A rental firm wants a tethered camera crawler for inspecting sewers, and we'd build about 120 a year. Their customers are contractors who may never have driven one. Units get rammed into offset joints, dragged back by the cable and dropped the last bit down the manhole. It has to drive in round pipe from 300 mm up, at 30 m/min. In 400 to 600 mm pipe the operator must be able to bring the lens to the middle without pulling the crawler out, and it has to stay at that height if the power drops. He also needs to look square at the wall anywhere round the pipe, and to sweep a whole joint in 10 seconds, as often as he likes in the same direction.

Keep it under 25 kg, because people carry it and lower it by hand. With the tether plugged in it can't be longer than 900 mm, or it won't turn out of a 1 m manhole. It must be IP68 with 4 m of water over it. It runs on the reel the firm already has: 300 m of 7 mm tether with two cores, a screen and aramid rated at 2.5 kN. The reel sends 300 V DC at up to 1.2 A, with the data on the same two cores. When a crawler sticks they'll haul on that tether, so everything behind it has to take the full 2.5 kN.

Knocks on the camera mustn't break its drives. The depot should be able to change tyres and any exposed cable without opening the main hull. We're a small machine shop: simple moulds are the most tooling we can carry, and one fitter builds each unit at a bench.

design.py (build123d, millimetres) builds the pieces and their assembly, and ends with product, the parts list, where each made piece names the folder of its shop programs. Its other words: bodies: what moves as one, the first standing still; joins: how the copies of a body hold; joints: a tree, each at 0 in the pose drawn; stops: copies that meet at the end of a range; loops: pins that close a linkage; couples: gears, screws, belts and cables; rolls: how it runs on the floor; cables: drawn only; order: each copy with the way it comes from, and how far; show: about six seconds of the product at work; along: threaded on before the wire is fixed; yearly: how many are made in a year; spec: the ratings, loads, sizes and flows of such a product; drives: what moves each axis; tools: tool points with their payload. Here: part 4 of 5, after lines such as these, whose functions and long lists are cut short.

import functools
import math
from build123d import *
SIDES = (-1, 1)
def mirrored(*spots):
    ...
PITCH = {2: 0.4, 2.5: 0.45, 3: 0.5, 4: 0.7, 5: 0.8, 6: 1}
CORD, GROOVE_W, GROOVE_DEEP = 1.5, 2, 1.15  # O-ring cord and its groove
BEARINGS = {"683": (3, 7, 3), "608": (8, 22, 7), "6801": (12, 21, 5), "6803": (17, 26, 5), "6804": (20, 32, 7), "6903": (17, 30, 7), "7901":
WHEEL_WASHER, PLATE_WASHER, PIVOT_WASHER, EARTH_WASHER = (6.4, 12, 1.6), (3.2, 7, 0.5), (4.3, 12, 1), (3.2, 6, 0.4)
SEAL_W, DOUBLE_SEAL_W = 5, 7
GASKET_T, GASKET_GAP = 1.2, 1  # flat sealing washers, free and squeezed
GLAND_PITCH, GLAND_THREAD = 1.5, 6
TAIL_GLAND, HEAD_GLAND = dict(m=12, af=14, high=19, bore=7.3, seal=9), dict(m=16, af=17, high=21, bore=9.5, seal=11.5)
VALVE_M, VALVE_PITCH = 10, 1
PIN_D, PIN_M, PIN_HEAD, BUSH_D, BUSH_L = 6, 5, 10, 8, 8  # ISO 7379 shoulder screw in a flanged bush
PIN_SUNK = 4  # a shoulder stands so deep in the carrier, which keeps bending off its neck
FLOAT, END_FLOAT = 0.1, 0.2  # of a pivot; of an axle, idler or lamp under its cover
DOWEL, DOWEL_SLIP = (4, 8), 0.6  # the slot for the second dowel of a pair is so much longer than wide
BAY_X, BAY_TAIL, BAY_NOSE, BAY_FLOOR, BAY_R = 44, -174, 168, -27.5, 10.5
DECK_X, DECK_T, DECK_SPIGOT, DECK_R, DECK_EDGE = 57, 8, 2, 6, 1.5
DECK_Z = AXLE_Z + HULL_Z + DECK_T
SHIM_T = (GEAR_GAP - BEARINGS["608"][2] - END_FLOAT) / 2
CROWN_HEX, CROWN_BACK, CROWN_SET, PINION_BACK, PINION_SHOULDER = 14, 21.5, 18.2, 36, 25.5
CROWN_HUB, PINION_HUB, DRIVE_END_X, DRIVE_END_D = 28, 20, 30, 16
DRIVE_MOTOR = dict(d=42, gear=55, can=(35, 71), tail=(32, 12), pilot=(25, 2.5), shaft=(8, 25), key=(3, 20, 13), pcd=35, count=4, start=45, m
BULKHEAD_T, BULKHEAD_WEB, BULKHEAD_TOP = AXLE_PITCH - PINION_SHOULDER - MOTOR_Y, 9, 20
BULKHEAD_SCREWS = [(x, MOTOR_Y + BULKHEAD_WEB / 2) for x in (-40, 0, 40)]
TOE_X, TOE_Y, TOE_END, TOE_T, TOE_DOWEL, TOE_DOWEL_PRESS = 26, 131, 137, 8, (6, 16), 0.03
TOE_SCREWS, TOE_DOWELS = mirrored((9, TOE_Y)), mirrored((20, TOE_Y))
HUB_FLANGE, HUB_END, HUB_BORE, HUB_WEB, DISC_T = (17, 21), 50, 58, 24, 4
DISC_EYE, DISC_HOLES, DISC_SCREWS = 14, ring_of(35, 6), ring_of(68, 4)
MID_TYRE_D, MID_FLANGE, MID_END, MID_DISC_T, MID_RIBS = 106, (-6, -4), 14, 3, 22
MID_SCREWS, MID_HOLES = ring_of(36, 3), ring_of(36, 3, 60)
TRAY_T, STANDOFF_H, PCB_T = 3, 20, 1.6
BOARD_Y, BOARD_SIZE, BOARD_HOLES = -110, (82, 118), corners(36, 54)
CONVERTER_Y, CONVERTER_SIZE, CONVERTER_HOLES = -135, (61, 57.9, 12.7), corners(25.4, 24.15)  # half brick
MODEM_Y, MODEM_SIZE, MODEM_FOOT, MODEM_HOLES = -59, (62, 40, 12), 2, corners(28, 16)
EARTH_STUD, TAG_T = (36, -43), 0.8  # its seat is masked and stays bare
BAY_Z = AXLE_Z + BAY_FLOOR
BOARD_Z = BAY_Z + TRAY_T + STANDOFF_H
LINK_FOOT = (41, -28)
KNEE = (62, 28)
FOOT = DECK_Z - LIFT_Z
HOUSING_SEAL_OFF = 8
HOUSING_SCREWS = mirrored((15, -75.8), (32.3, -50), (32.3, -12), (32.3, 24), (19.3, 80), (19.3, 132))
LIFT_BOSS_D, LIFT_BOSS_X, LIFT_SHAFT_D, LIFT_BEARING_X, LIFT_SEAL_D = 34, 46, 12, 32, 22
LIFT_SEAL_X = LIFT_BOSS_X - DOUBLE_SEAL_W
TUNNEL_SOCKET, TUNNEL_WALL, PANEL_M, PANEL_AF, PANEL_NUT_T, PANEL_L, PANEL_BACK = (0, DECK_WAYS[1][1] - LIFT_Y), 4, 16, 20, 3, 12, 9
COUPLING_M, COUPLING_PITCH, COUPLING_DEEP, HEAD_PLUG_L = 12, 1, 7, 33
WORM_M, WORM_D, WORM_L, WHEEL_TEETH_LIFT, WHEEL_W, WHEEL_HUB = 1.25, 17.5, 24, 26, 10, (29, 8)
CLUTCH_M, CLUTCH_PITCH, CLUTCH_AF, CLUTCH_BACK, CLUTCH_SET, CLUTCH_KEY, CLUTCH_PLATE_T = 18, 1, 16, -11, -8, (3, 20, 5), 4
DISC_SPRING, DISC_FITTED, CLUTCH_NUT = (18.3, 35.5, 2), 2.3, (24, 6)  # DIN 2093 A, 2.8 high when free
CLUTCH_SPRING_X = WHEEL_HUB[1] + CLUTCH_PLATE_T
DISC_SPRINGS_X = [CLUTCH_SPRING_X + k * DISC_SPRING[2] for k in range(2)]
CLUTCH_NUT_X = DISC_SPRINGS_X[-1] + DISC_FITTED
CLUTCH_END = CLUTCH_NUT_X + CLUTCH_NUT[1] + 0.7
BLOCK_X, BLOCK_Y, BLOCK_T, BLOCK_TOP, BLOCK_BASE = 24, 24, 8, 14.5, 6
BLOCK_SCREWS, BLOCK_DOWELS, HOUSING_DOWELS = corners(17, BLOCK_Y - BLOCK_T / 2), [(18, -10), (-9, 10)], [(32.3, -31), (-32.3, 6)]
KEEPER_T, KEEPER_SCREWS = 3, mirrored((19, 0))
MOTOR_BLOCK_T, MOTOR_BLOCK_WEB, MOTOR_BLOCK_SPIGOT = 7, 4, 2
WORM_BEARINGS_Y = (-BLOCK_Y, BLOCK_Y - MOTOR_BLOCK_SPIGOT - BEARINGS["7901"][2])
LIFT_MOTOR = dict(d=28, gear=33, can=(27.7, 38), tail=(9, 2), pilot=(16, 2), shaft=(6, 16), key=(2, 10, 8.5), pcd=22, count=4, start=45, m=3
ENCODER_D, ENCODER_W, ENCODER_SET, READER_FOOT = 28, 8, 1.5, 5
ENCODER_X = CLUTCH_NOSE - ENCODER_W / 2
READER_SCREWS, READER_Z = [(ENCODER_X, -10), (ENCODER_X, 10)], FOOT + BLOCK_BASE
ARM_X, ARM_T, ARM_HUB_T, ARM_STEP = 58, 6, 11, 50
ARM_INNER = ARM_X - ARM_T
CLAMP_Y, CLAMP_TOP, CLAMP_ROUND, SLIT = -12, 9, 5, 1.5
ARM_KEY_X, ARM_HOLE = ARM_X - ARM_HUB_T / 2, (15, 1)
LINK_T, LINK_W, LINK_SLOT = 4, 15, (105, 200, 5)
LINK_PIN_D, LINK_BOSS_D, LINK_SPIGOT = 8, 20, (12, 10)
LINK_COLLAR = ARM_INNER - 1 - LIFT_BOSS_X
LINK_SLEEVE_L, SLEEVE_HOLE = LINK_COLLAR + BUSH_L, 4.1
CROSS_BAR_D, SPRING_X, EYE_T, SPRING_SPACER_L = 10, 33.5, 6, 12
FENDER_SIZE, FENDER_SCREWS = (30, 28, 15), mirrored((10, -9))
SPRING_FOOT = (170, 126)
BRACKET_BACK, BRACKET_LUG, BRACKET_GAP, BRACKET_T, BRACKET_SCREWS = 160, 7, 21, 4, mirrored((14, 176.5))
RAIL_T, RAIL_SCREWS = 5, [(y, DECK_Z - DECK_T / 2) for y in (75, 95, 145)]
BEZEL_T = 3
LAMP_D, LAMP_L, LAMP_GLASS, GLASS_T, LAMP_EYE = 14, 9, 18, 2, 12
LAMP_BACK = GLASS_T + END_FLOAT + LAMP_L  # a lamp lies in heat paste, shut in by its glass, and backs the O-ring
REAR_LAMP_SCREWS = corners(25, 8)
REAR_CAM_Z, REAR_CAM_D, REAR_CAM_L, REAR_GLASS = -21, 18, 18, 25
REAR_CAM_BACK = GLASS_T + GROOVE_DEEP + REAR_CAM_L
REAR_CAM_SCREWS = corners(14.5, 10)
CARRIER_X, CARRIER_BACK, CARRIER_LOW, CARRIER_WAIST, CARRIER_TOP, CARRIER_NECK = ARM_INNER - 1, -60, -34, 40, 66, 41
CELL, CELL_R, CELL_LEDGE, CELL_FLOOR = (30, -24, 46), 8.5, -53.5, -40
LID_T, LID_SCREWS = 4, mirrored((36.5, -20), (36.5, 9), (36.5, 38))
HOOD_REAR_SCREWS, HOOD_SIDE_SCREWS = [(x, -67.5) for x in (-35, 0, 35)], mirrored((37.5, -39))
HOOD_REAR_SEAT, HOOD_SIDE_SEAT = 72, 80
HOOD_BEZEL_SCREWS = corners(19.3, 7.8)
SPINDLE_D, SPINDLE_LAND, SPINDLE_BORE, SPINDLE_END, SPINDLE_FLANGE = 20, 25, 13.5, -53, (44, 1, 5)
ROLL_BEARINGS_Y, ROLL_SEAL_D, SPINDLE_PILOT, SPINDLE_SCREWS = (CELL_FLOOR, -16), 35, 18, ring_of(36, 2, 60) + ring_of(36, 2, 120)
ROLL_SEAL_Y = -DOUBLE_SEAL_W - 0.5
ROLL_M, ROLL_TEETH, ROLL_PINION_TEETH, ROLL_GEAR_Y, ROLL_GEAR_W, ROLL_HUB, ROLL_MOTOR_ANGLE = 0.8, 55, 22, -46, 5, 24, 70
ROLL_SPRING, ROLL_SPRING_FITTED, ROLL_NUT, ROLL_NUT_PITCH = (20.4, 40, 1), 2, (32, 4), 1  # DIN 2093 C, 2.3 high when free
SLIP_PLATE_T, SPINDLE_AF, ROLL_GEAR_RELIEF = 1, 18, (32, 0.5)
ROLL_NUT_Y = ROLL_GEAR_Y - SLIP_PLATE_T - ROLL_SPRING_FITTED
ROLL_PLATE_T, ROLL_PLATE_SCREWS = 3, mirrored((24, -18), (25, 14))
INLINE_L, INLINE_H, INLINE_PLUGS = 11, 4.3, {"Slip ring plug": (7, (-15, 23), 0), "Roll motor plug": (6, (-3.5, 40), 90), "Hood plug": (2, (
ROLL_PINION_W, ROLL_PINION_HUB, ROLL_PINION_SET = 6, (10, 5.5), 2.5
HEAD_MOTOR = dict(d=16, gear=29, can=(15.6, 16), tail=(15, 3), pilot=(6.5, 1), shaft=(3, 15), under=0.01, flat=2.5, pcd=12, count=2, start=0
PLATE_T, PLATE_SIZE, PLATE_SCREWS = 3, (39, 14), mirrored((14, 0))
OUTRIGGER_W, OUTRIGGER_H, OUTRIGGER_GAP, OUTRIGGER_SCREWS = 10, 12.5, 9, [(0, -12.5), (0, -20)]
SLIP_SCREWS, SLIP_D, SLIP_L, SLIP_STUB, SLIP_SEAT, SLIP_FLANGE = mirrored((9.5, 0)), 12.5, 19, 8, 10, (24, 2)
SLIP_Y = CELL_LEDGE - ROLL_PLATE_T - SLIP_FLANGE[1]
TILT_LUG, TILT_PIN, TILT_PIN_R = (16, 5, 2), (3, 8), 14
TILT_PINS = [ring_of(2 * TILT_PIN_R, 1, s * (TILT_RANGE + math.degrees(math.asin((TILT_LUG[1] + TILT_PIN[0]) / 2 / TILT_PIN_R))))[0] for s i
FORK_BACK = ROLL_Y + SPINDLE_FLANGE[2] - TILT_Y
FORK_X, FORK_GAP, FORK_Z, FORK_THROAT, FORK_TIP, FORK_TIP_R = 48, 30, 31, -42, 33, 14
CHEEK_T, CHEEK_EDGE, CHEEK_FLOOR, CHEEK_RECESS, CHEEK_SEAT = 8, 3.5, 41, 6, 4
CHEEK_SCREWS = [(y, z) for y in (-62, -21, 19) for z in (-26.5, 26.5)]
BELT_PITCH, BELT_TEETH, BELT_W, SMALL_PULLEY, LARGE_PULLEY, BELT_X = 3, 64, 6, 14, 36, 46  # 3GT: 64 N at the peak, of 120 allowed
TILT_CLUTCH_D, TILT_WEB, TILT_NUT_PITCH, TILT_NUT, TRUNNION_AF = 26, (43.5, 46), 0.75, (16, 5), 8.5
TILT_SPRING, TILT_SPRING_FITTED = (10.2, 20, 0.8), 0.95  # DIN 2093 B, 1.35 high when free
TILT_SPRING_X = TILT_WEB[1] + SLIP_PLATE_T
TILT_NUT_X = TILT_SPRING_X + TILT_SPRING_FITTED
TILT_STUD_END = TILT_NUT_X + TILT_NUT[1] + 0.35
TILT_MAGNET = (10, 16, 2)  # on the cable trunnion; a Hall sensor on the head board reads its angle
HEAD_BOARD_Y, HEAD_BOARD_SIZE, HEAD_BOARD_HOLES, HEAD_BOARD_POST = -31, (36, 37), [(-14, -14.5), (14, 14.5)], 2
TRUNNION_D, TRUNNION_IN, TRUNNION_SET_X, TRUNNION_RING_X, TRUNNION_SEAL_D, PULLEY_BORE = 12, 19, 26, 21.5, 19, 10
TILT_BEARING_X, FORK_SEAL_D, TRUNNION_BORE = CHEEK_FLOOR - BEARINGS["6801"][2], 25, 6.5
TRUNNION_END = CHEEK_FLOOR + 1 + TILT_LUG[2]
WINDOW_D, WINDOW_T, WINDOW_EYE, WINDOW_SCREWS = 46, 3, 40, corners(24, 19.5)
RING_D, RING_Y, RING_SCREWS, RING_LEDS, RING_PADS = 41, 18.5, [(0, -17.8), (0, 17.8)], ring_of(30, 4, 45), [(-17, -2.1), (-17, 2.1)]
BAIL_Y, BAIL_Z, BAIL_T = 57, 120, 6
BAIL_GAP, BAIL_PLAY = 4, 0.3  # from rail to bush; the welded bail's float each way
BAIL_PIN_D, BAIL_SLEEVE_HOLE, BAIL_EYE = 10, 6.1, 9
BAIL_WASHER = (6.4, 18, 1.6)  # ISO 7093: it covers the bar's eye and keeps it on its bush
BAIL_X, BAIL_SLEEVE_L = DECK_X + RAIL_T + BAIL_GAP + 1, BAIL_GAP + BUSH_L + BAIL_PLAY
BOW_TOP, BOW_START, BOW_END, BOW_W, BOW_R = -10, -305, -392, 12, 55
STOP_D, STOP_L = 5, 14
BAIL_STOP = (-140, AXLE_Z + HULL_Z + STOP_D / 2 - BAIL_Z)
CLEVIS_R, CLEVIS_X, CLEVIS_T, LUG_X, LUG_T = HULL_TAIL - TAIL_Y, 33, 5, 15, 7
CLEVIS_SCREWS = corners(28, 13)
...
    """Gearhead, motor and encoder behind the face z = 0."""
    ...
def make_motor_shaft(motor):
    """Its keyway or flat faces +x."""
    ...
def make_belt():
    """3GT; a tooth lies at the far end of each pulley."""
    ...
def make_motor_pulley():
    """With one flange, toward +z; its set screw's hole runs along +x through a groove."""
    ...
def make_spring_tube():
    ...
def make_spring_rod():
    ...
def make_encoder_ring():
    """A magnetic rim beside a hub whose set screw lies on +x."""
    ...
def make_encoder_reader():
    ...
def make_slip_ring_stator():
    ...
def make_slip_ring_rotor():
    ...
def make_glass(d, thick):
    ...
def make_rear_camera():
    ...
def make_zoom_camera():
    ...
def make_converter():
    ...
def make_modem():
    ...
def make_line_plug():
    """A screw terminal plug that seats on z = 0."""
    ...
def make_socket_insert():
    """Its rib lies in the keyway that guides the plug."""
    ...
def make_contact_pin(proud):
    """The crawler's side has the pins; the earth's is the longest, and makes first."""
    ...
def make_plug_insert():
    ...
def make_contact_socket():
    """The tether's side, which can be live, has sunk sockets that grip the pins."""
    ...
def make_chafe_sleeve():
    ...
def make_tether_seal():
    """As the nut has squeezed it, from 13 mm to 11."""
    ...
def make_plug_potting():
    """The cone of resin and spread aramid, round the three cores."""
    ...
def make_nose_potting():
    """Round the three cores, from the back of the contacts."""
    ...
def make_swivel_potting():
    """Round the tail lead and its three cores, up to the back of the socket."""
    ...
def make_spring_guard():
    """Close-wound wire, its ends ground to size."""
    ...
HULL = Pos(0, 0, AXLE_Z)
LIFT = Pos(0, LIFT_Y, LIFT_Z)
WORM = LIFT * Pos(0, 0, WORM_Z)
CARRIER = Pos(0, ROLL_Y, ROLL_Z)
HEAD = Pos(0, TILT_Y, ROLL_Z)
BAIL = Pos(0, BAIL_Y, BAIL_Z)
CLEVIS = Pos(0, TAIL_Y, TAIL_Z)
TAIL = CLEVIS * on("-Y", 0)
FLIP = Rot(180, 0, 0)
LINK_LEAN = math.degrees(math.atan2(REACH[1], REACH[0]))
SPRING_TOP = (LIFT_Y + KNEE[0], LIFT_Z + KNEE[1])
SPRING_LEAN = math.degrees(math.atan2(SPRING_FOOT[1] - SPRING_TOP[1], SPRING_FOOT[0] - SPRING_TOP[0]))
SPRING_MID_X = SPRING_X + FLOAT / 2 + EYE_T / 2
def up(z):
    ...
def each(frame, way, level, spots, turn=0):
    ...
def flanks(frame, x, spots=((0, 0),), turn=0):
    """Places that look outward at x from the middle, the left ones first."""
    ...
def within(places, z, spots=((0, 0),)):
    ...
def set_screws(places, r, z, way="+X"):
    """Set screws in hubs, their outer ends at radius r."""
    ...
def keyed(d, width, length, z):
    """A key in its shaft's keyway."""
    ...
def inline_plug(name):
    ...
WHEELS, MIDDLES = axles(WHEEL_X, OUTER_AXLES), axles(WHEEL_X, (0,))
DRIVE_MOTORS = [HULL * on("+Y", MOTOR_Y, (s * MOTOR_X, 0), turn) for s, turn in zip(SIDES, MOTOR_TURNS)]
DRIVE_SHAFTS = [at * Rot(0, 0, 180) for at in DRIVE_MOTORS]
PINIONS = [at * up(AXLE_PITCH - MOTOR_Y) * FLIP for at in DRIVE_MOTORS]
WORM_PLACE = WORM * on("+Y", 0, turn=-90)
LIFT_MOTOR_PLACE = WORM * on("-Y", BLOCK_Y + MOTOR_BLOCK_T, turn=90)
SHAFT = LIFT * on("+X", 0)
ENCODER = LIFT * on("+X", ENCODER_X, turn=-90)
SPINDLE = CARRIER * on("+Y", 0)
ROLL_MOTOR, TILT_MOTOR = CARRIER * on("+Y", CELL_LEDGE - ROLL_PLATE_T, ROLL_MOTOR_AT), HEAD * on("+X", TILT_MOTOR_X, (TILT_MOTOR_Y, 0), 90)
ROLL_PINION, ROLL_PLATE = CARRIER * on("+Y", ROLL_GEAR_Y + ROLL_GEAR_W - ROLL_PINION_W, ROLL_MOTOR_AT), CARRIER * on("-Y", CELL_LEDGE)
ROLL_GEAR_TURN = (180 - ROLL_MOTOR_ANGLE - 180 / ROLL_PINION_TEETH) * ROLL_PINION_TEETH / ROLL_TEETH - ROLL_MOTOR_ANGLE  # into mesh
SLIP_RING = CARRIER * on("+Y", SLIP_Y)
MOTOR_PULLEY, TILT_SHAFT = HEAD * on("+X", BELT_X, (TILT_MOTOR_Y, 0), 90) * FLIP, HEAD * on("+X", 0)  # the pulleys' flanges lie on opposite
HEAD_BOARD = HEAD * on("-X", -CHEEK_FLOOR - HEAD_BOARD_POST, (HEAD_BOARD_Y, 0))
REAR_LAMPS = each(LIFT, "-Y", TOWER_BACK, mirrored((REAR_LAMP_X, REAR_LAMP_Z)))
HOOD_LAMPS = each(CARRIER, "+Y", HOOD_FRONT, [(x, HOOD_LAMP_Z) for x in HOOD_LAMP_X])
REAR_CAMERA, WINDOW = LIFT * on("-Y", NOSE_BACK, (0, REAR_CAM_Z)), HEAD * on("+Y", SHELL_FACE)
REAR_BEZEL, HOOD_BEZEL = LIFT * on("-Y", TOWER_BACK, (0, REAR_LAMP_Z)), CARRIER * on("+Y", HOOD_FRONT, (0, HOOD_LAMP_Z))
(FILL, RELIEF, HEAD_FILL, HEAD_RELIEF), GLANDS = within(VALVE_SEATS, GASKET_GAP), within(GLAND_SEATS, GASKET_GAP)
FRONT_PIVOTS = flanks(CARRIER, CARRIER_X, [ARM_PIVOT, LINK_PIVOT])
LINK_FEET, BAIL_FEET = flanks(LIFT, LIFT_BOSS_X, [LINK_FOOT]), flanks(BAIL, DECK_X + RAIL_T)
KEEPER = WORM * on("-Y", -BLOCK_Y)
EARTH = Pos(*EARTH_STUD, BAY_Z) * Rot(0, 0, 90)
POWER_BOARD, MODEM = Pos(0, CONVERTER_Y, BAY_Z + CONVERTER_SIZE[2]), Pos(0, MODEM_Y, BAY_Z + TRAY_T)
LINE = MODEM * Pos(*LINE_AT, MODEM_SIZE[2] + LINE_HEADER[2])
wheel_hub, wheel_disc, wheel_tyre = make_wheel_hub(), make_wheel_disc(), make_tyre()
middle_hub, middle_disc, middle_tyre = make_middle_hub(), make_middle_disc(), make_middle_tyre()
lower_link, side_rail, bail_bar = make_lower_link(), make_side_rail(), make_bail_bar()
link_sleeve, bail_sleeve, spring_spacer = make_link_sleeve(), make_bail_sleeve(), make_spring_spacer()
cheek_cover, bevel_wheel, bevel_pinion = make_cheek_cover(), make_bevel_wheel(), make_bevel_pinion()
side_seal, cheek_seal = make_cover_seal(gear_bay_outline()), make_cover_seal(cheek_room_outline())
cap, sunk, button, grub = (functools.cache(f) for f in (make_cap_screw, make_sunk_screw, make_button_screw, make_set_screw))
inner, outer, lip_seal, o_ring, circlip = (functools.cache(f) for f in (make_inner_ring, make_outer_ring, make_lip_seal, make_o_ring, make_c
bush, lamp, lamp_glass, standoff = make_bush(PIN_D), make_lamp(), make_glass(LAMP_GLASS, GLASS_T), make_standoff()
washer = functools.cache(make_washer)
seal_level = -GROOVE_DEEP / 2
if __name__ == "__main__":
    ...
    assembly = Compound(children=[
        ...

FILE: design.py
        *[at * cap(4, 55) for at in each(HULL, "+Z", BULKHEAD_TOP, BULKHEAD_SCREWS)],  # Bulkhead screw
        *[at * make_pulling_dowel(*TOE_DOWEL) for at in each(HULL, "+Z", BAY_FLOOR + TOE_T - TOE_DOWEL[1], TOE_DOWELS)],  # Bulkhead dowel
        *[at * cap(4, 16) for at in each(HULL, "+Z", BAY_FLOOR + TOE_T, TOE_SCREWS)],  # Toe screw
        *[at * make_motor_case(DRIVE_MOTOR) for at in DRIVE_MOTORS],  # Drive motor
        *[at * make_motor_shaft(DRIVE_MOTOR) for at in DRIVE_SHAFTS],  # Drive motor shaft
        *[at * keyed(DRIVE_MOTOR["shaft"][0], *DRIVE_MOTOR["key"]) for at in DRIVE_SHAFTS],  # Pinion key
        *[at * cap(4, 16) for at in within(DRIVE_MOTORS, BULKHEAD_WEB, motor_holes(DRIVE_MOTOR))],  # Drive motor screw
        *[at * bevel_pinion for at in PINIONS],  # Bevel pinion
        *[at * inner("6803") for at in within(PINIONS, PINION_SHOULDER)],  # Pinion bearing inner ring
        *[at * outer("6803") for at in within(PINIONS, PINION_SHOULDER)],  # Pinion bearing outer ring

        *[at * wheel_hub for at in WHEELS],  # Wheel hub
        *[at * wheel_tyre for at in WHEELS],  # Tyre
        *[at * wheel_disc for at in within(WHEELS, HUB_END)],  # Wheel disc
        *[at * sunk(4, 12) for at in within(WHEELS, HUB_END + DISC_T, DISC_SCREWS)],  # Disc screw
        *[at * middle_hub for at in MIDDLES],  # Middle hub
        *[at * middle_tyre for at in MIDDLES],  # Middle tyre
        *[at * middle_disc for at in within(MIDDLES, MID_END)],  # Middle disc
        *[at * sunk(3, 10) for at in within(MIDDLES, MID_END + MID_DISC_T, MID_SCREWS)],  # Middle disc screw
        *[at * washer(*WHEEL_WASHER) for at in within(WHEELS, HUB_WEB) + within(MIDDLES, MID_END + MID_DISC_T)],  # Wheel washer
        *[at * cap(6, 25) for at in within(WHEELS, HUB_WEB + WHEEL_WASHER[2])],  # Wheel bolt
        *[at * cap(6, 20) for at in within(MIDDLES, MID_END + MID_DISC_T + WHEEL_WASHER[2])],  # Middle bolt

        Pos(0, CONVERTER_Y, BAY_Z) * make_converter(),  # Converter-1
        POWER_BOARD * make_power_board(),  # Power board-1
        *[at * cap(3, 20) for at in within([POWER_BOARD], PCB_T, CONVERTER_HOLES)],  # Converter screw
        Pos(0, BOARD_Y, BAY_Z) * make_board_tray(),  # Board tray-1
        MODEM * make_modem(),  # Modem-1
        LINE * make_line_plug(),  # Line plug-1
        *[at * cap(3, 12) for at in within([MODEM], MODEM_FOOT, MODEM_HOLES)],  # Modem screw
        *[at * standoff for at in within([Pos(0, BOARD_Y, BAY_Z)], TRAY_T, BOARD_HOLES)],  # Standoff
        Pos(0, BOARD_Y, BOARD_Z) * make_main_board(),  # Main board-1
        *[at * cap(3, 6) for at in within([Pos(0, BOARD_Y, BOARD_Z)], PCB_T, BOARD_HOLES)],  # Board screw
        EARTH * make_earth_tag(),  # Earth tag-1
        EARTH * up(TAG_T) * washer(*EARTH_WASHER),  # Earth washer-1
        EARTH * up(TAG_T + EARTH_WASHER[2]) * cap(3, 6),  # Earth screw-1

        LIFT * make_lift_housing(),  # Lift housing-1
        LIFT * on("-Z", FOOT, turn=180) * make_cover_seal(room_outline(), HOUSING_SEAL_OFF),  # Housing O-ring-1
        *[at * sunk(4, 16) for at in each(LIFT, "-Z", FOOT - DECK_T - DECK_SPIGOT, HOUSING_SCREWS)],  # Housing screw
        *[at * lamp for at in within(REAR_LAMPS + HOOD_LAMPS, LAMP_L - LAMP_BACK)],  # Lamp
        *[at * o_ring(LAMP_GLASS - 2 * CORD) for at in within(REAR_LAMPS + HOOD_LAMPS, seal_level - GLASS_T)],  # Lamp O-ring
        *[at * lamp_glass for at in REAR_LAMPS + HOOD_LAMPS],  # Lamp glass
        REAR_BEZEL * make_rear_lamp_bezel(),  # Rear lamp bezel-1
        REAR_CAMERA * up(REAR_CAM_L - REAR_CAM_BACK) * make_rear_camera(),  # Rear camera-1
        REAR_CAMERA * up(seal_level - GLASS_T) * o_ring(REAR_GLASS - 2 * CORD),  # Rear camera O-ring-1
        REAR_CAMERA * make_glass(REAR_GLASS, GLASS_T),  # Rear camera glass-1
        REAR_CAMERA * make_rear_camera_bezel(),  # Rear camera bezel-1
        *[at * button(2.5, 8) for at in within([REAR_BEZEL], BEZEL_T, REAR_LAMP_SCREWS) + within([REAR_CAMERA], BEZEL_T, REAR_CAM_SCREWS)],  # Rear bezel screw

        WORM * make_worm_block(),  # Worm block-1
        WORM * Pos(0, BLOCK_Y, 0) * make_motor_block(),  # Motor block-1
        *[at * sunk(4, 16) for at in each(LIFT, "-Z", FOOT - DECK_T - DECK_SPIGOT, BLOCK_SCREWS)],  # Block screw
        *[at * make_dowel(*DOWEL) for at in each(LIFT, "+Z", FOOT - DOWEL[1] / 2, BLOCK_DOWELS + HOUSING_DOWELS)],  # Deck dowel
        *[at * cap(4, 14) for at in each(WORM, "+Y", BLOCK_Y + MOTOR_BLOCK_T, KEEPER_SCREWS)],  # Motor block screw
        LIFT_MOTOR_PLACE * make_motor_case(LIFT_MOTOR),  # Lift motor-1
        LIFT_MOTOR_PLACE * make_motor_shaft(LIFT_MOTOR),  # Lift motor shaft-1
        LIFT_MOTOR_PLACE * keyed(LIFT_MOTOR["shaft"][0], *LIFT_MOTOR["key"]),  # Worm key-1
        *[at * cap(3, 8) for at in within([LIFT_MOTOR_PLACE], MOTOR_BLOCK_WEB, motor_holes(LIFT_MOTOR))],  # Lift motor screw
        WORM_PLACE * make_worm(),  # Worm-1
        *[WORM_PLACE * up(y) * inner("7901") for y in WORM_BEARINGS_Y],  # Worm bearing inner ring
        *[WORM_PLACE * up(y) * outer("7901") for y in WORM_BEARINGS_Y],  # Worm bearing outer ring
        KEEPER * make_bearing_keeper(),  # Bearing keeper-1
        *[at * button(4, 10) for at in within([KEEPER], KEEPER_T, KEEPER_SCREWS)],  # Keeper screw
        SHAFT * make_lift_shaft(),  # Lift shaft-1
        SHAFT * make_worm_wheel(),  # Worm wheel-1
        SHAFT * make_clutch_hub(),  # Clutch hub-1
        SHAFT * keyed(LIFT_SHAFT_D, *CLUTCH_KEY),  # Clutch key-1
        *[at * grub(3, 6) for at in set_screws([SHAFT], LIFT_SHAFT_D / 2 + 6, CLUTCH_SET, "-Y")],  # Clutch set screw
        SHAFT * up(WHEEL_HUB[1]) * make_clutch_plate(),  # Clutch plate-1
        *[SHAFT * up(x) * make_disc_spring(*DISC_SPRING, DISC_FITTED) for x in DISC_SPRINGS_X],  # Disc spring
        SHAFT * up(CLUTCH_NUT_X) * make_thin_nut(CLUTCH_M, *CLUTCH_NUT),  # Clutch nut-1
        *[at * FLIP * make_lift_spacer() for at in flanks(LIFT, LIFT_BEARING_X)],  # Lift spacer
        ENCODER * make_encoder_ring(),  # Encoder ring-1
        *[at * grub(3, 4) for at in set_screws([ENCODER], LIFT_SHAFT_D / 2 + 4, ENCODER_SET)],  # Encoder set screw
        LIFT * Pos(ENCODER_X, 0, READER_Z) * make_encoder_reader(),  # Encoder reader-1
        *[at * cap(3, 10) for at in each(LIFT, "+Z", READER_Z + READER_FOOT, READER_SCREWS)],  # Reader screw
        *[at * inner("6801") for at in flanks(LIFT, LIFT_BEARING_X)],  # Lift bearing inner ring
        *[at * outer("6801") for at in flanks(LIFT, LIFT_BEARING_X)],  # Lift bearing outer ring
        *[at * circlip(12) for at in flanks(LIFT, LIFT_BEARING_X + BEARINGS["6801"][2])],  # Lift circlip
        *[at * make_double_seal(LIFT_SHAFT_D, LIFT_SEAL_D) for at in flanks(LIFT, LIFT_SEAL_X)],  # Lift seal
        *[SHAFT * keyed(LIFT_SHAFT_D, 4, 8, s * ARM_KEY_X) for s in SIDES],  # Arm key
        LIFT * Pos(-ARM_X, 0, 0) * make_left_arm(),  # Left arm-1
        LIFT * Pos(ARM_X, 0, 0) * make_right_arm(),  # Right arm-1
        *[at * cap(4, 20) for at in each(LIFT, "+Z", CLAMP_TOP, mirrored((ARM_KEY_X, CLAMP_Y)))],  # Clamp screw
        LIFT * on("+X", 0, KNEE) * make_cross_bar(),  # Cross bar-1
        *[at * sunk(3, 12) for at in flanks(LIFT, ARM_X, [KNEE])],  # Cross bar screw
        LIFT * Pos(0, *KNEE) * make_cable_fender(),  # Cable fender-1
        *[at * button(3, 16) for at in each(LIFT * Pos(0, *KNEE), "+Z", FENDER_SIZE[2] / 2, FENDER_SCREWS)],  # Fender screw
        *[at * spring_spacer for at in flanks(LIFT, ARM_INNER - SPRING_SPACER_L, [KNEE])],  # Spring spacer
        *[at * link_sleeve for at in LINK_FEET],  # Link sleeve
        *[LIFT * on(flank(-s), s * (ARM_INNER + LINK_T / 2), LINK_FOOT, -s * LINK_LEAN) * lower_link for s in SIDES],  # Lower link
        *[at * bush for at in FRONT_PIVOTS],  # Pivot bush
        *[at * make_bush(LINK_PIN_D) for at in within(LINK_FEET, LINK_COLLAR)],  # Link bush
        *[at * make_shoulder_screw(PIN_SUNK + BUSH_L) for at in within(FRONT_PIVOTS, -PIN_SUNK)],  # Carrier pivot
        *[at * washer(*PIVOT_WASHER) for at in within(LINK_FEET, LINK_SLEEVE_L)],  # Pivot washer
        *[at * button(4, 30) for at in within(LINK_FEET, LINK_SLEEVE_L + PIVOT_WASHER[2])],  # Link screw
        Pos(0, *SPRING_FOOT) * make_spring_bracket(),  # Spring bracket-1
        *[at * cap(4, 20) for at in each(up(0), "+Z", DECK_Z + BRACKET_T, BRACKET_SCREWS)],  # Bracket screw
        *[on("+X", s * SPRING_MID_X, SPRING_TOP, SPRING_LEAN) * make_spring_tube() for s in SIDES],  # Gas spring tube
        *[on("+X", s * SPRING_MID_X, SPRING_FOOT, SPRING_LEAN + 180) * make_spring_rod() for s in SIDES],  # Gas spring rod
        *[at * make_shoulder_screw(EYE_T + FLOAT) for at in flanks(up(0), SPRING_X, [SPRING_FOOT])],  # Spring pivot

        CARRIER * make_carrier(),  # Carrier-1
        CARRIER * Pos(0, CARRIER_BACK, 0) * make_carrier_lid(),  # Carrier lid-1
        CARRIER * on("+Y", CARRIER_BACK, turn=180) * make_cover_seal(cell_outline()),  # Lid O-ring-1
        *[at * sunk(3, 10) for at in each(CARRIER, "-Y", CARRIER_BACK - LID_T, LID_SCREWS)],  # Lid screw
        CARRIER * make_lamp_hood(),  # Lamp hood-1
        CARRIER * on("-Z", CARRIER_TOP, turn=180) * make_cover_seal(hood_room_outline()),  # Hood O-ring-1
        *[at * cap(4, 12) for at in each(CARRIER, "+Z", HOOD_REAR_SEAT, HOOD_REAR_SCREWS)],  # Hood rear screw
        *[at * cap(3, 20) for at in each(CARRIER, "+Z", HOOD_SIDE_SEAT, HOOD_SIDE_SCREWS)],  # Hood side screw
        HOOD_BEZEL * make_hood_bezel(),  # Hood bezel-1
        *[at * button(2.5, 8) for at in within([HOOD_BEZEL], BEZEL_T, HOOD_BEZEL_SCREWS)],  # Hood bezel screw
        SPINDLE * make_roll_spindle(),  # Roll spindle-1
        *[SPINDLE * up(y) * inner("6804") for y in ROLL_BEARINGS_Y],  # Roll bearing inner ring
        *[SPINDLE * up(y) * outer("6804") for y in ROLL_BEARINGS_Y],  # Roll bearing outer ring
        SPINDLE * up(CELL_FLOOR + BEARINGS["6804"][2]) * make_roll_spacer(),  # Roll spacer-1
        SPINDLE * up(ROLL_SEAL_Y) * make_double_seal(SPINDLE_LAND, ROLL_SEAL_D),  # Roll seal-1
        SPINDLE * up(ROLL_GEAR_Y) * Rot(0, 0, ROLL_GEAR_TURN) * make_roll_gear(),  # Roll gear-1
        SPINDLE * up(ROLL_GEAR_Y - SLIP_PLATE_T) * make_roll_clutch_plate(),  # Roll clutch plate-1
        SPINDLE * up(ROLL_GEAR_Y - SLIP_PLATE_T) * FLIP * make_disc_spring(*ROLL_SPRING, ROLL_SPRING_FITTED),  # Roll disc spring-1
        SPINDLE * up(ROLL_NUT_Y) * FLIP * make_roll_nut(),  # Roll nut-1
        ROLL_PLATE * make_roll_plate(),  # Roll plate-1
        *[at * sunk(3, 10) for at in within([ROLL_PLATE], ROLL_PLATE_T, ROLL_PLATE_SCREWS)],  # Roll plate screw
        ROLL_PLATE * inline_plug("Slip ring plug"),  # Slip ring plug-1
        ROLL_PLATE * inline_plug("Roll motor plug"),  # Roll motor plug-1
        ROLL_PLATE * inline_plug("Hood plug"),  # Hood plug-1
        ROLL_PINION * make_roll_pinion(),  # Roll pinion-1
        *[at * grub(2.5, 4) for at in set_screws([ROLL_PINION], 5, -ROLL_PINION_SET)],  # Roll set screw
        *[at * make_motor_case(HEAD_MOTOR) for at in (ROLL_MOTOR, TILT_MOTOR)],  # Head motor
        *[at * make_motor_shaft(HEAD_MOTOR) for at in (ROLL_MOTOR, TILT_MOTOR)],  # Head motor shaft
        *[at * sunk(2, 5) for at in within([ROLL_MOTOR], ROLL_PLATE_T, motor_holes(HEAD_MOTOR))],  # Roll motor screw
        TILT_MOTOR * make_motor_plate(),  # Motor plate-1
        *[at * sunk(2, 5) for at in within([TILT_MOTOR], PLATE_T, motor_holes(HEAD_MOTOR))],  # Head motor screw
        TILT_MOTOR * up(PLATE_T) * make_outrigger(),  # Outrigger-1
        TILT_MOTOR * up(PLATE_T + OUTRIGGER_GAP) * inner("683"),  # Outrigger bearing inner ring-1
        TILT_MOTOR * up(PLATE_T + OUTRIGGER_GAP) * outer("683"),  # Outrigger bearing outer ring-1
        *[at * sunk(3, 10) for at in each(TILT_MOTOR, "-Z", 0, OUTRIGGER_SCREWS)],  # Outrigger screw
        *[at * washer(*PLATE_WASHER) for at in within([TILT_MOTOR], PLATE_T, PLATE_SCREWS)],  # Plate washer
        *[at * cap(3, 10) for at in within([TILT_MOTOR], PLATE_T + PLATE_WASHER[2], PLATE_SCREWS)],  # Plate screw
        SLIP_RING * make_slip_ring_stator(),  # Slip ring stator-1

        SLIP_RING * make_slip_ring_rotor(),  # Slip ring rotor-1
        SLIP_RING * make_rotor_sleeve(),  # Rotor sleeve-1
        *[at * sunk(2, 5) for at in each(CARRIER, "-Y", SLIP_Y, SLIP_SCREWS)],  # Slip ring screw

        HEAD * make_fork(),  # Fork-1
        HEAD * on("-Y", FORK_BACK) * up(seal_level) * o_ring(FORK_SEAL_D - CORD),  # Fork O-ring-1
        *[at * sunk(3, 10) for at in each(CARRIER, "-Y", SPINDLE_FLANGE[1], SPINDLE_SCREWS)],  # Spindle screw
        *[HEAD * Rot(0, turn, 0) * Pos(FORK_X, 0, 0) * cheek_cover for turn in (180, 0)],  # Cheek cover
        *[at * cheek_seal for at in flanks(HEAD, FORK_X)],  # Cheek O-ring
        *[at * cap(3, 10) for at in flanks(HEAD, FORK_X + CHEEK_SEAT, CHEEK_SCREWS)],  # Cheek screw
        *[at * inner("6801") for at in flanks(HEAD, TILT_BEARING_X)],  # Tilt bearing inner ring
        *[at * outer("6801") for at in flanks(HEAD, TILT_BEARING_X)],  # Tilt bearing outer ring
        *[at * FLIP * make_double_seal(TRUNNION_D, TRUNNION_SEAL_D, SEAL_W) for at in flanks(HEAD, TILT_BEARING_X)],  # Tilt seal
        HEAD * on("-X", 0) * make_cable_trunnion(),  # Cable trunnion-1
        HEAD * on("-X", 0) * make_lead_sleeve(),  # Lead sleeve-1
        HEAD * on("-X", -TRUNNION_END) * washer(*TILT_MAGNET),  # Tilt magnet-1
        *[at * make_grooved_pin(*TILT_PIN) for at in each(HEAD, "+X", -TRUNNION_END, TILT_PINS)],  # Tilt stop pin
        TILT_SHAFT * make_drive_trunnion(),  # Drive trunnion-1
        *[at * o_ring(8.5) for at in flanks(HEAD, TRUNNION_RING_X)],  # Trunnion O-ring
        *[at * grub(3, 8) for at in each(HEAD, "+Y", TRUNNION_D / 2 - 1 + 8, mirrored((TRUNNION_SET_X, 0)))],  # Trunnion set screw
        MOTOR_PULLEY * make_motor_pulley(),  # Motor pulley-1
        *[at * grub(2.5, 3) for at in set_screws([MOTOR_PULLEY], 4, 0)],  # Motor pulley set screw
        TILT_SHAFT * make_tilt_pulley(),  # Tilt pulley-1
        TILT_SHAFT * up(TILT_WEB[1]) * make_tilt_clutch_plate(),  # Tilt clutch plate-1
        TILT_SHAFT * up(TILT_SPRING_X) * make_disc_spring(*TILT_SPRING, TILT_SPRING_FITTED),  # Tilt disc spring-1
        TILT_SHAFT * up(TILT_NUT_X) * make_thin_nut(PULLEY_BORE, *TILT_NUT),  # Tilt nut-1
        HEAD * on("+X", BELT_X) * make_belt(),  # Tilt belt-1
        HEAD_BOARD * make_head_board(),  # Head board-1
        *[at * cap(2.5, 6) for at in within([HEAD_BOARD], PCB_T, [(u, -v) for u, v in HEAD_BOARD_HOLES])],  # Head board screw
        HEAD * make_camera_shell(),  # Camera shell-1
        HEAD * make_zoom_camera(),  # Zoom camera-1
        HEAD * on("+Y", RING_Y) * make_lamp_ring(),  # Lamp ring-1
        *[at * cap(2, 6) for at in each(HEAD, "+Y", RING_Y + PCB_T, RING_SCREWS)],  # Lamp ring screw
        HEAD * on("+Y", 0) * make_lens_baffle(),  # Lens baffle-1
        WINDOW * up(seal_level - WINDOW_T) * o_ring(WINDOW_D - 2 * CORD),  # Window O-ring-1
        WINDOW * make_glass(WINDOW_D, WINDOW_T),  # Window glass-1
        WINDOW * make_window_bezel(),  # Window bezel-1
        *[at * button(3, 8) for at in within([WINDOW], BEZEL_T, WINDOW_SCREWS)],  # Window screw

        *[BAIL * on("+X", x) * side_rail for x in (-DECK_X - RAIL_T, DECK_X)],  # Side rail
        *[at * button(4, 12) for at in flanks(up(0), DECK_X + RAIL_T, RAIL_SCREWS)],  # Rail screw
        *[at * bail_sleeve for at in BAIL_FEET],  # Bail sleeve
        *[at * make_bush(BAIL_PIN_D) for at in within(BAIL_FEET, BAIL_GAP)],  # Bail bush
        *[at * washer(*BAIL_WASHER) for at in within(BAIL_FEET, BAIL_SLEEVE_L)],  # Bail washer
        *[at * button(6, 20) for at in within(BAIL_FEET, BAIL_SLEEVE_L + BAIL_WASHER[2])],  # Bail screw
        *[BAIL * on("+X", x) * bail_bar for x in (-BAIL_X - BAIL_T, BAIL_X)],  # Bail bar
        BAIL * Pos(0, BOW_START, BOW_TOP - BAIL_T) * make_bail_bow(),  # Bail bow-1
        *[at * make_grooved_pin(STOP_D, STOP_L) for at in flanks(BAIL, BAIL_X + BAIL_T - STOP_L, [BAIL_STOP])],  # Bail stop pin

        CLEVIS * make_tail_clevis(),  # Tail clevis-1
        *[at * cap(4, 12) for at in each(CLEVIS, "-Y", CLEVIS_R - CLEVIS_T, CLEVIS_SCREWS)],  # Clevis screw
        CLEVIS * on("-Y", CLEVIS_R - CLEVIS_T, (0, -LEAD_DROP)) * make_grommet(),  # Tail grommet-1
        *[at * make_grooved_pin(*SWIVEL_PIN) for at in flanks(CLEVIS, SWIVEL_GAP)],  # Swivel pin
        TAIL * make_tail_swivel(),  # Tail swivel-1
        TAIL * on("-Y", 1 - SWIVEL_D / 2, (0, PORT_AT)) * button(6, 6),  # Potting plug-1
        TAIL * make_swivel_potting(),  # Swivel potting-1
        TAIL * make_socket_barrel(),  # Socket barrel-1
        TAIL * up(SOCKET_RING) * o_ring(23.5),  # Socket O-ring-1
        TAIL * up(SOCKET_START) * make_socket_insert(),  # Socket insert-1
        *[at * make_contact_pin(6) for at in within([TAIL], SOCKET_START, CONTACTS)],  # Contact pin
        TAIL * Pos(*EARTH_CONTACT, SOCKET_START) * make_contact_pin(8),  # Earth pin-1
        *[at * sunk(3, 10) for at in within([TAIL], SOCKET_FLANGE, SOCKET_SCREWS)],  # Socket screw
        TAIL * make_plug_nose(),  # Plug nose-1
        TAIL * keyed(PLUG_D, *PLUG_KEY),  # Plug key-1
        TAIL * make_nose_potting(),  # Nose potting-1
        TAIL * up(PLUG_RING) * o_ring(18.5),  # Plug O-ring-1
        TAIL * up(SLEEVE_FROM + RELIEF_L / 2) * o_ring(17.5),  # Nose O-ring-1
        TAIL * up(PLUG_TIP) * make_plug_insert(),  # Plug insert-1
        *[at * make_contact_socket() for at in within([TAIL], PLUG_TIP, [*CONTACTS, EARTH_CONTACT])],  # Contact socket
        TAIL * make_plug_collar(),  # Plug collar-1
        TAIL * make_plug_sleeve(),  # Plug sleeve-1
        TAIL * make_anchor_cone(),  # Anchor cone-1
        TAIL * make_plug_potting(),  # Plug potting-1
        TAIL * make_tether_seal(),  # Tether seal-1
        TAIL * make_plug_nut(),  # Plug nut-1
        TAIL * make_spring_guard(),  # Spring guard-1
        TAIL * make_guard_ferrule(),  # Guard ferrule-1
        TAIL * make_chafe_sleeve(),  # Chafe sleeve-1
    ])


# ================================================================ product
ALUMINIUM, STAINLESS, FREE_STAINLESS, GEAR_STEEL = "aluminium 6061-T6", "stainless steel 304", "stainless steel 303", "alloy steel 42CrMo4"
RED, BLACK, PALE, GREY = "#a02335 anodised aluminium", "#1b1d20 anodised aluminium", "#d9d6c8 anodised aluminium", "#9c9c9c anodised aluminium"
LEFT, RIGHT, FRONT, BACK, ABOVE, BELOW = ([*WAYS[w]] for w in ("-X", "+X", "+Y", "-Y", "+Z", "-Z"))
HANDS = {"left": 0, "right": 1}
INTO_GLAND, OUT_OF_GLAND = ([round(s * v, 6) for v in Plane(GLANDS[1]).z_dir] for s in SIDES)


def nos(piece, *numbers):
    return [f"{piece}-{k}" for k in numbers or (1,)]


def run(piece, count, set_no=0):
    """The copies of one of several equal sets."""
    return nos(piece, *range(set_no * count + 1, (set_no + 1) * count + 1))


def ones(number, *pieces):
    return [f"{piece}-{number}" for piece in pieces]


def where(at):
    return [round(v, 3) for v in at.position]


def thread(male, d, pitch, a, b):
    return {"male": male, "d": d, "pitch": pitch, "from": [*a], "to": [*b]}


def axial(male, d, pitch, a, b):
    return thread(male, d, pitch, (0, 0, a), (0, 0, b))


def radial(m, z, inside, outside):
    return [thread(False, m, PITCH[m], (outside, 0, z), (inside, 0, z))]


def unit(name, material, finish, grams, **more):
    return {"bought": name, "material": material, "finish": finish, "grams": grams, **more}


def gear_motor(piece, name, motor, grams, shaft_grams):
    holes = [thread(False, motor["m"], PITCH[motor["m"]], (u, v, 0), (u, v, -motor["deep"])) for u, v in motor_holes(motor)]
    return {piece: unit(name, "steel", "zinc steel", grams, threads=holes), f"{piece} shaft": unit(name, "steel C45", "steel", shaft_grams)}


MADE = {
    (ALUMINIUM, RED): ["Hull", "Side cover", "Carrier", "Carrier lid", "Lamp hood", "Fork", "Cheek cover", "Camera shell", "Tail clevis", "Tail swivel"],
    (ALUMINIUM, BLACK): ["Deck", "Lift housing", "Rear lamp bezel", "Rear camera bezel", "Hood bezel", "Window bezel", "Cable fender", "Spring bracket"],
    (ALUMINIUM, PALE): ["Wheel hub", "Wheel disc", "Middle hub", "Left arm", "Right arm"],
    (ALUMINIUM, GREY): ["Middle disc"],
    (ALUMINIUM, "aluminium"): ["Motor bulkhead", "Worm block", "Motor block", "Motor plate", "Outrigger", "Roll plate", "Bearing keeper"],
    (STAINLESS, "stainless steel"): ["Lower link", "Side rail", "Bail bar", "Bail bow", "Roll clutch plate", "Tilt clutch plate"],
    ("stainless steel 420", "stainless steel"): ["Axle", "Drive axle"],
    (FREE_STAINLESS, "stainless steel"): ["Lift shaft", "Lift spacer", "Cross bar", "Spring spacer", "Link sleeve", "Bail sleeve", "Roll spindle", "Roll spacer", "Drive trunnion", "Cable trunnion",
                                          "Socket barrel", "Plug nose", "Plug collar", "Anchor cone", "Plug sleeve", "Plug nut", "Guard ferrule"],
    (GEAR_STEEL, "steel"): ["Axle gear", "Idler gear", "Worm", "Clutch hub"],
    ("steel C45", "steel"): ["Clutch plate"],
    ("brass C360", "brass"): ["Roll gear", "Roll pinion", "Tilt pulley"],
    ("rubber NR", "black rubber"): ["Tyre", "Middle tyre"],
    ("acetal (POM)", "white plastic"): ["Board tray"],
    ("FR4", "green plastic"): ["Main board", "Power board", "Head board", "Lamp ring"],
}
# All are A2 stainless. Screws go in with medium thread locker; the wheel bolts, which are undone in the field, have a nylon patch.
SCREWS = {
    "ISO10642 M4x12": ["Cover screw", "Disc screw"], "ISO10642 M4x16": ["Deck screw", "Housing screw", "Block screw"], "ISO10642 M3x12": ["Cross bar screw"],
    "ISO10642 M3x10": ["Middle disc screw", "Lid screw", "Spindle screw", "Socket screw", "Roll plate screw", "Outrigger screw"], "ISO10642 M2x5": ["Head motor screw", "Roll motor screw", "Slip ring screw"],
    "ISO4762 M6x25": ["Wheel bolt"], "ISO4762 M6x20": ["Middle bolt"], "ISO4762 M4x55": ["Bulkhead screw"], "ISO4762 M4x20": ["Clamp screw", "Bracket screw"], "ISO4762 M4x16": ["Drive motor screw", "Toe screw"],
    "ISO4762 M4x14": ["Motor block screw"], "ISO4762 M4x12": ["Hood rear screw", "Clevis screw"], "ISO4762 M3x20": ["Converter screw", "Hood side screw"],
    "ISO4762 M3x12": ["Modem screw"], "ISO4762 M3x10": ["Reader screw", "Cheek screw", "Plate screw"], "ISO4762 M3x6": ["Board screw", "Earth screw"], "ISO4762 M2.5x6": ["Head board screw"],
    "ISO4762 M3x8": ["Lift motor screw"], "ISO4762 M2x6": ["Lamp ring screw"],
    "ISO7380 M6x6": ["Potting plug"], "ISO7380 M4x30": ["Link screw"], "ISO7380 M6x20": ["Bail screw"], "ISO7380 M4x12": ["Rail screw"], "ISO7380 M4x10": ["Keeper screw"], "ISO7380 M3x8": ["Window screw"],
    "ISO7380 M2.5x8": ["Rear bezel screw", "Hood bezel screw"],
    "ISO4026 M4x6": ["Bevel set screw"], "ISO7380 M3x16": ["Fender screw"],
    "ISO4026 M3x8": ["Trunnion set screw"], "ISO4026 M3x6": ["Clutch set screw"], "ISO4026 M3x4": ["Encoder set screw"], "ISO4026 M2.5x4": ["Roll set screw"],
    "ISO4026 M2.5x3": ["Motor pulley set screw"],
    "ISO7089 M6": ["Wheel washer"], "ISO7089 M3": ["Plate washer"], "ISO2338 8x16": ["Idler pin"], "ISO2338 4x8": ["Deck dowel"],
}
BALL_BEARINGS = {"Hull bearing": "6803", "Cover bearing": "6903", "Idler bearing": "608", "Pinion bearing": "6803", "Lift bearing": "6801", "Tilt bearing": "6801", "Roll bearing": "6804",
                 "Outrigger bearing": "683"}
O_RINGS = {"Lamp": 15, "Rear camera": 22, "Window": 43, "Fork": 23.5, "Trunnion": 8.5, "Socket": 23.5, "Plug": 18.5, "Nose": 17.5}
# Each of these is as long as its groove, so it lies in the bends unstretched; it is laid in silicone grease with the groove facing up.
COVER_SEALS = {"Side": 273, "Deck": 271, "Housing": 179, "Lid": 81, "Hood": 52, "Cheek": 80}
# An axle's inner seal faces the hull's pressure and its outer seal the water; those of lift, roll and tilt have a lip for each.
# The axles' seals run on lands hardened to 52 HRC and ground; they go in last, over a thin fitting sleeve on the square.
LIP_SEALS = {"Inner axle seal": (15, 24), "Outer axle seal": (15, 24)}
DOUBLE_SEALS = {"Lift seal": (LIFT_SHAFT_D, LIFT_SEAL_D, DOUBLE_SEAL_W), "Roll seal": (SPINDLE_LAND, ROLL_SEAL_D, DOUBLE_SEAL_W), "Tilt seal": (TRUNNION_D, TRUNNION_SEAL_D, SEAL_W)}
PIVOTS = {"Carrier pivot": PIN_SUNK + BUSH_L, "Spring pivot": EYE_T}
VALVE_THREAD = [axial(True, VALVE_M, VALVE_PITCH, 0, -8)]
GAS_SPRING, SLIP_CAPSULE = "gas spring with eyes 6/15, stroke 100, length 265, 50 N, stainless", "capsule slip ring 12.5 mm, 12 ways, 2 A"
GLAND, LARGE_GLAND = (f"brass cable gland M{m} x 1.5, cable {grips} mm, IP68, without locknut" for m, grips in ((TAIL_GLAND["m"], "3 to 6.5"), (HEAD_GLAND["m"], "5 to 9")))
PIN_INSERT, SOCKET_INSERT = (f"contact insert {d} mm, three {kind}, the earth's bonded to the shell, 500 V 5 A" for d, kind in ((PLUG_D, "pins"), (INSERT_D, "sockets")))
LIFT_ENCODER, SCHRADER = "magnetic encoder ring and reader 28, bore 12, absolute 14 bit, 3.3 V", "tank valve M10 x 1 with core and cap"

pieces = {
    **{name: {"folder": name.lower().replace(" ", "_"), "material": material, "finish": finish} for (material, finish), names in MADE.items() for name in names},
    **{name: {"bought": size, "finish": "stainless steel"} for size, names in SCREWS.items() for name in names},
    **{f"{name} {part} ring": {"bought": f"BEARING {size}"} for name, size in BALL_BEARINGS.items() for part in ("inner", "outer")},
    **{f"{name} O-ring": {"bought": f"ORING {bore}x{CORD}"} for name, bore in O_RINGS.items()},
    **{f"{name} O-ring": unit(f"O-ring {bore} x {CORD} NBR, laid in a cover's groove", "rubber NBR", "black rubber", round(bore / 150, 1)) for name, bore in COVER_SEALS.items()},
    **{name: unit(f"rotary shaft seal {d} x {outside} x {SEAL_W}, short pressure lip, 5 bar, FKM", "rubber FKM", "black rubber", 3) for name, (d, outside) in LIP_SEALS.items()},
    **{name: unit(f"rotary shaft seal {d} x {outside} x {wide}, two opposed pressure lips, 3 bar, FKM", "rubber FKM", "black rubber", round(outside * wide / 40)) for name, (d, outside, wide) in DOUBLE_SEALS.items()},
    **{f"Worm bearing {part} ring": unit("angular contact ball bearing 7901, 12 x 24 x 6, 25 degrees", "bearing steel 100Cr6", "steel", grams) for part, grams in (("inner", 4), ("outer", 7))},
    **{name: unit(f"wire-to-wire connector, 1.25 mm pitch, {ways} ways, keyed, 1 A", "PA6", "white plastic", round(0.1 * ways, 1)) for name, (ways, _, _) in INLINE_PLUGS.items()},
    **{name: unit(f"shoulder screw 6 x {long}, M5, ISO 7379, A2", STAINLESS, "stainless steel", 4 + long // 5, threads=[axial(True, PIN_M, PITCH[PIN_M], -2.4, -9.5)]) for name, long in PIVOTS.items()},
    **{name: unit(f"round-ended key {w} x {w} x {long}, DIN 6885", "steel C45", "bright steel", round(w * w * long / 140, 1))
       for name, (w, long) in {"Pinion key": DRIVE_MOTOR["key"][:2], "Clutch key": CLUTCH_KEY[:2], "Arm key": (4, 8), "Worm key": LIFT_MOTOR["key"][:2]}.items()},
    "Plug key": unit("round-ended key 2 x 2 x 10, DIN 6885, A4", "stainless steel 316", "stainless steel", 0.3),
    "Lift circlip": unit("circlip for a 12 mm shaft, DIN 471", "spring steel", "blackened spring steel", 0.5, flexible=True),
    **{name: unit(f"grooved pin {d} x {long}, half-length grooves, ISO 8745, stainless", FREE_STAINLESS, "stainless steel", round(d * d * long / 162, 1))
       for name, (d, long) in {"Swivel pin": SWIVEL_PIN, "Bail stop pin": (STOP_D, STOP_L), "Tilt stop pin": TILT_PIN}.items()},
    **gear_motor("Drive motor", "planetary gear motor 42 mm, 24 V, 90 W, 36:1, 202 rpm, 3.1 N m, keyed shaft, encoder", DRIVE_MOTOR, 810, 19),
    **gear_motor("Lift motor", "planetary gear motor 28 mm, 24 V, 30 rpm, 1 N m, keyed shaft", LIFT_MOTOR, 185, 7),
    **gear_motor("Head motor", "planetary gear motor 16 mm, 12 V, four stages, 20 rpm, 0.25 N m, 0.6 N m briefly, encoder", HEAD_MOTOR, 46, 1.6),
    "Bevel wheel": unit("bevel gear module 1.5, 32 teeth, 2:1, hexagon bore 14, hardened", "steel C45", "steel", 72, threads=radial(4, CROWN_SET, CROWN_HEX / 2, CROWN_HUB / 2)),
    "Bevel pinion": unit("bevel gear module 1.5, 16 teeth, 2:1, bore 8 with keyway, hub ground 17 k5, hardened", "steel C45", "steel", 26),
    "Worm wheel": unit("throated worm wheel module 1.25, 26 teeth, single start, centres 25, bore 18, CuSn12Ni", "phosphor bronze", "bronze", 66),
    "Motor pulley": unit("timing pulley 3GT, 14 teeth, 6 mm belt, bore 3, one flange, no hub", "aluminium 6061", "aluminium", 2.2, threads=radial(2.5, 0, 1.5, 5.1)),
    "Tilt belt": unit("timing belt round-tooth 3 mm (3GT), 6 wide, endless, 192 long, 64 teeth", "neoprene rubber", "black rubber", 2.8),
    "Tilt disc spring": unit("disc spring DIN 2093 B, 20 x 10.2 x 0.8, 750 N", "spring steel", "blackened spring steel", 1.5),
    "Tilt nut": unit("thin nut M10 x 0.75, hexagon 16, 5 thick, nylon patch, steel", "steel C45", "zinc steel", 5.6, threads=[axial(False, PULLEY_BORE, TILT_NUT_PITCH, 0, TILT_NUT[1])]),
    "Tilt magnet": unit("ring magnet 16 x 10 x 2, diametrically magnetised", "neodymium magnet", "nickel-plated", 1.8),
    "Idler shim": unit(f"shim ring 8 x 14 x {SHIM_T:g}, steel, DIN 988", "steel strip, cold rolled", "steel", 1.1),
    "Bulkhead dowel": unit("dowel pin 6 x 16 with an M4 pulling thread, ISO 8735, hardened", "steel C45", "bright steel", 2.9),
    "Disc spring": unit("disc spring DIN 2093 A, 35.5 x 18.3 x 2, 5190 N", "spring steel", "blackened spring steel", 11.4),
    "Clutch nut": unit("thin nut M18 x 1, hexagon 24, 6 thick, nylon patch, steel", "steel C45", "zinc steel", 11.5, threads=[axial(False, CLUTCH_M, CLUTCH_PITCH, 0, CLUTCH_NUT[1])]),
    "Roll disc spring": unit("disc spring DIN 2093 C, 40 x 20.4 x 1, 530 N at 2 high", "spring steel", "blackened spring steel", 7.3),
    "Roll nut": unit("self-locking round nut M20 x 1, 32 x 4, nylon patch, two face holes, steel", "steel C45", "zinc steel", 15, threads=[axial(False, SPINDLE_D, ROLL_NUT_PITCH, 0, ROLL_NUT[1])]),
    "Lens baffle": unit("lens light-seal ring 15 x 22 x 5, matt black silicone", "silicone", "black rubber", 0.8),
    "Pivot washer": unit("large washer ISO 7093 M4, 12 x 1, A2", STAINLESS, "stainless steel", 0.8),
    "Bail washer": unit("large washer ISO 7093 M6, 18 x 1.6, A2", STAINLESS, "stainless steel", 2.8),
    "Earth washer": unit("toothed lock washer M3, DIN 6798 A", "spring steel", "zinc steel", 0.06),
    "Gland gasket": unit(f"flat sealing washer 12 x 16 x {GASKET_T}, NBR", "rubber NBR", "black rubber", 0.13),
    "Head cable gasket": unit(f"flat sealing washer 16 x 19.5 x {GASKET_T}, NBR", "rubber NBR", "black rubber", 0.15),
    "Valve gasket": unit(f"flat sealing washer 10 x 14 x {GASKET_T}, NBR", "rubber NBR", "black rubber", 0.11),
    "Rotor sleeve": unit("silicone cable sleeve 8 x 10 x 7, slit", "silicone", "black rubber", 0.3),
    "Swivel potting": unit("polyurethane potting resin", "polyurethane", "black plastic", 5.8),
    "Plug potting": unit("epoxy socketing resin", "epoxy", "black plastic", 3.1),
    "Nose potting": unit("epoxy potting resin", "epoxy", "black plastic", 2.1),
    "Pivot bush": unit("dry-running polymer bush 6 x 8 x 8 with flange", "filled pa6 with solid lubricant", "dark grey plastic", 0.35),
    "Link bush": unit("dry-running polymer bush 8 x 10 x 8 with flange", "filled pa6 with solid lubricant", "dark grey plastic", 0.42),
    "Bail bush": unit("dry-running polymer bush 10 x 12 x 8 with flange", "filled pa6 with solid lubricant", "dark grey plastic", 0.5),
    "Gas spring tube": unit(GAS_SPRING, "stainless steel 316", "black paint", 70),
    "Gas spring rod": unit(GAS_SPRING, "stainless steel 316", "chrome", 36),
    "Encoder ring": unit(LIFT_ENCODER, "mild steel S235", "blackened steel", 20, threads=radial(3, ENCODER_SET, LIFT_SHAFT_D / 2, 10)),
    "Encoder reader": unit(LIFT_ENCODER, "PA6-GF30", "black plastic", 8),
    "Slip ring stator": unit(SLIP_CAPSULE, "aluminium", BLACK, 8),
    "Slip ring rotor": unit(SLIP_CAPSULE, "PC", "black plastic", 3),
    "Tail gland seal": unit(GLAND, "rubber NBR", "black rubber", 0.6),
    "Head gland seal": unit(LARGE_GLAND, "rubber NBR", "black rubber", 1.1),
    "Tail grommet": unit("rubber grommet, plug type, bell-mouthed, 12 mm hole, 4.5 mm cable", "rubber NBR", "black rubber", 0.9),
    "Lead sleeve": unit("silicone cable sleeve 5.5 x 6.5 x 25, slit", "silicone", "black rubber", 0.3),
    "Earth tag": unit("ring terminal M3, 1.5 mm2, uninsulated", "copper", "tin", 0.6),
    "Cable gland": unit(GLAND, "brass", "nickel-plated", 15, threads=[axial(True, TAIL_GLAND["m"], GLAND_PITCH, 0, -GLAND_THREAD)]),
    "Head gland": unit(LARGE_GLAND, "brass", "nickel-plated", 24, threads=[axial(True, HEAD_GLAND["m"], GLAND_PITCH, 0, -GLAND_THREAD)]),
    "Head socket": unit("panel socket M12 A-coded, 17 ways, 30 V 1.5 A, rear-mounted M16 x 1.5, potted lead, IP68 also unmated", "brass", "nickel-plated", 22,
                        threads=[axial(True, PANEL_M, GLAND_PITCH, 0, PANEL_L), axial(False, COUPLING_M, COUPLING_PITCH, PANEL_L, PANEL_L - COUPLING_DEEP)]),
    "Head socket nut": unit("locknut M16 x 1.5, hexagon 20, 3 thick, brass", "brass", "nickel-plated", 3.7, threads=[axial(False, PANEL_M, GLAND_PITCH, 0, PANEL_NUT_T)]),
    "Head plug": unit("straight plug M12 A-coded, 17 ways, IP68, moulded on 6.5 mm PUR robot cable", "polyurethane", "#12a5c4 plastic", 12,
                      threads=[axial(True, COUPLING_M, COUPLING_PITCH, 0, -COUPLING_DEEP)]),
    "Fill valve": unit(SCHRADER, "brass", "brass", 20, threads=VALVE_THREAD),
    "Valve cap": unit(SCHRADER, "PP", "#3f86a8 plastic", 0.6),
    "Relief valve": unit("relief valve M10 x 1, opens at 1 bar", "brass", "brass", 13, threads=VALVE_THREAD),
    "Standoff": unit("brass board standoff M3 x 20 with a 6 mm stud", "brass", "brass", 4.45,
                     threads=[axial(True, 3, PITCH[3], 0, -6), axial(False, 3, PITCH[3], STANDOFF_H, STANDOFF_H - 6)]),
    "Converter": unit("half-brick DC converter 300 V to 24 V, 300 W, fused input, base-plate cooled", "aluminium", "black plastic", 115),
    "Modem": unit("power-line modem module, 300 V line terminal with fuse, leads with plugs, two video inputs, 24 V 3 W", "steel", "zinc steel", 50),
    "Line plug": unit("screw terminal plug, 3 poles, 5.08 mm pitch, 320 V 8 A", "PA6", "green plastic", 2.6),
    "Lamp": unit("LED lamp module 14 mm with driver, 24 V 3 W", "aluminium", "white plastic", 3.5),
    "Rear camera": unit("bullet camera module 18 mm, 1080p, 12 V 1 W", "aluminium", "black plastic", 11),
    "Zoom camera": unit("block camera module, 1080p, 10x zoom, 12 V 3 W", "PC", "black plastic", 85),
    "Lamp glass": unit(f"toughened glass disc {LAMP_GLASS} x {GLASS_T}", "glass", "clear", 1.3),
    "Rear camera glass": unit(f"toughened glass disc {REAR_GLASS} x {GLASS_T}", "glass", "clear", 2.5),
    "Window glass": unit(f"toughened glass disc {WINDOW_D} x {WINDOW_T}", "glass", "clear", 12.5),
    "Socket insert": unit(PIN_INSERT, "PBT-GF30", "black plastic", 2.1),
    **{name: unit(PIN_INSERT, "brass", "brass", 0.24) for name in ("Contact pin", "Earth pin")},
    "Plug insert": unit(SOCKET_INSERT, "PBT-GF30", "black plastic", 1.5),
    "Contact socket": unit(SOCKET_INSERT, "brass", "brass", 0.28),
    "Chafe sleeve": unit("cable sleeve 7 x 9, cut to length", "rubber CR", "black rubber", 3),
    "Tether seal": unit("gland sealing bush 7 x 12 x 13", "rubber NBR", "black rubber", 1),
    "Spring guard": unit("cable bend guard, close-wound 17 x 2.5 x 55", STAINLESS, "stainless steel", 42),
}
pieces["Clutch hub"]["threads"] = [axial(True, CLUTCH_M, CLUTCH_PITCH, CLUTCH_SPRING_X + 0.5, CLUTCH_END)]
pieces["Roll spindle"]["threads"] = [axial(True, SPINDLE_D, ROLL_NUT_PITCH, SPINDLE_END, ROLL_GEAR_Y - SLIP_PLATE_T)]
pieces["Drive trunnion"]["threads"] = [axial(True, PULLEY_BORE, TILT_NUT_PITCH, TILT_SPRING_X, TILT_STUD_END)]
# The tether's connector screws together by M27 x 1.5, by hand, and by M20 and M24 x 1.5 with thread locker.
pieces["Socket barrel"]["threads"] = [axial(True, COLLAR_M, PLUG_PITCH, SOCKET_FLANGE + RELIEF_L, SOCKET_END)]
pieces["Plug collar"]["threads"] = [axial(False, COLLAR_M, PLUG_PITCH, MOUTH_FROM, SOCKET_END + 1)]
pieces["Plug nose"]["threads"] = [axial(True, PLUG_M, PLUG_PITCH, SLEEVE_FROM + RELIEF_L, PLUG_END)]
pieces["Plug sleeve"]["threads"] = [axial(False, PLUG_M, PLUG_PITCH, SLEEVE_FROM + RELIEF_L, PLUG_END + 2), axial(True, SLEEVE_M, PLUG_PITCH, SLEEVE_TO + RELIEF_L, SLEEVE_THREAD_TO)]
pieces["Plug nut"]["threads"] = [axial(False, SLEEVE_M, PLUG_PITCH, SLEEVE_TO, SLEEVE_THREAD_TO + 1)]

bodies, joins, joints, loops, couples = {"hull": ["Hull-1"]}, [], [], [], []


def hinge(name, on_body, copies, at, axis=RIGHT, **more):
    bodies[name] = copies
    joints.append({"name": name, "type": "hinge", "on": on_body, "moves": name, "at": [*at], "axis": axis, **more})


def gears(follows, drive, ratio, *between):
    couples.append({"follows": follows, "drive": drive, "ratio": ratio, "between": [*between]})


def pressed(*pairs):
    joins.extend([a, b, "press"] for a, b in pairs)


def bearing(name, k, shaft, housing):
    # These are transition fits; shoulders, clips, shims and covers keep the rings in place
    pressed((f"{name} inner ring-{k}", shaft), (f"{name} outer ring-{k}", housing))


def rings(name, k):
    return ones(k, f"{name} inner ring", f"{name} outer ring")


def link_bushes(n):
    return [f"Pivot bush-{2 * n}", f"Link bush-{n}"]
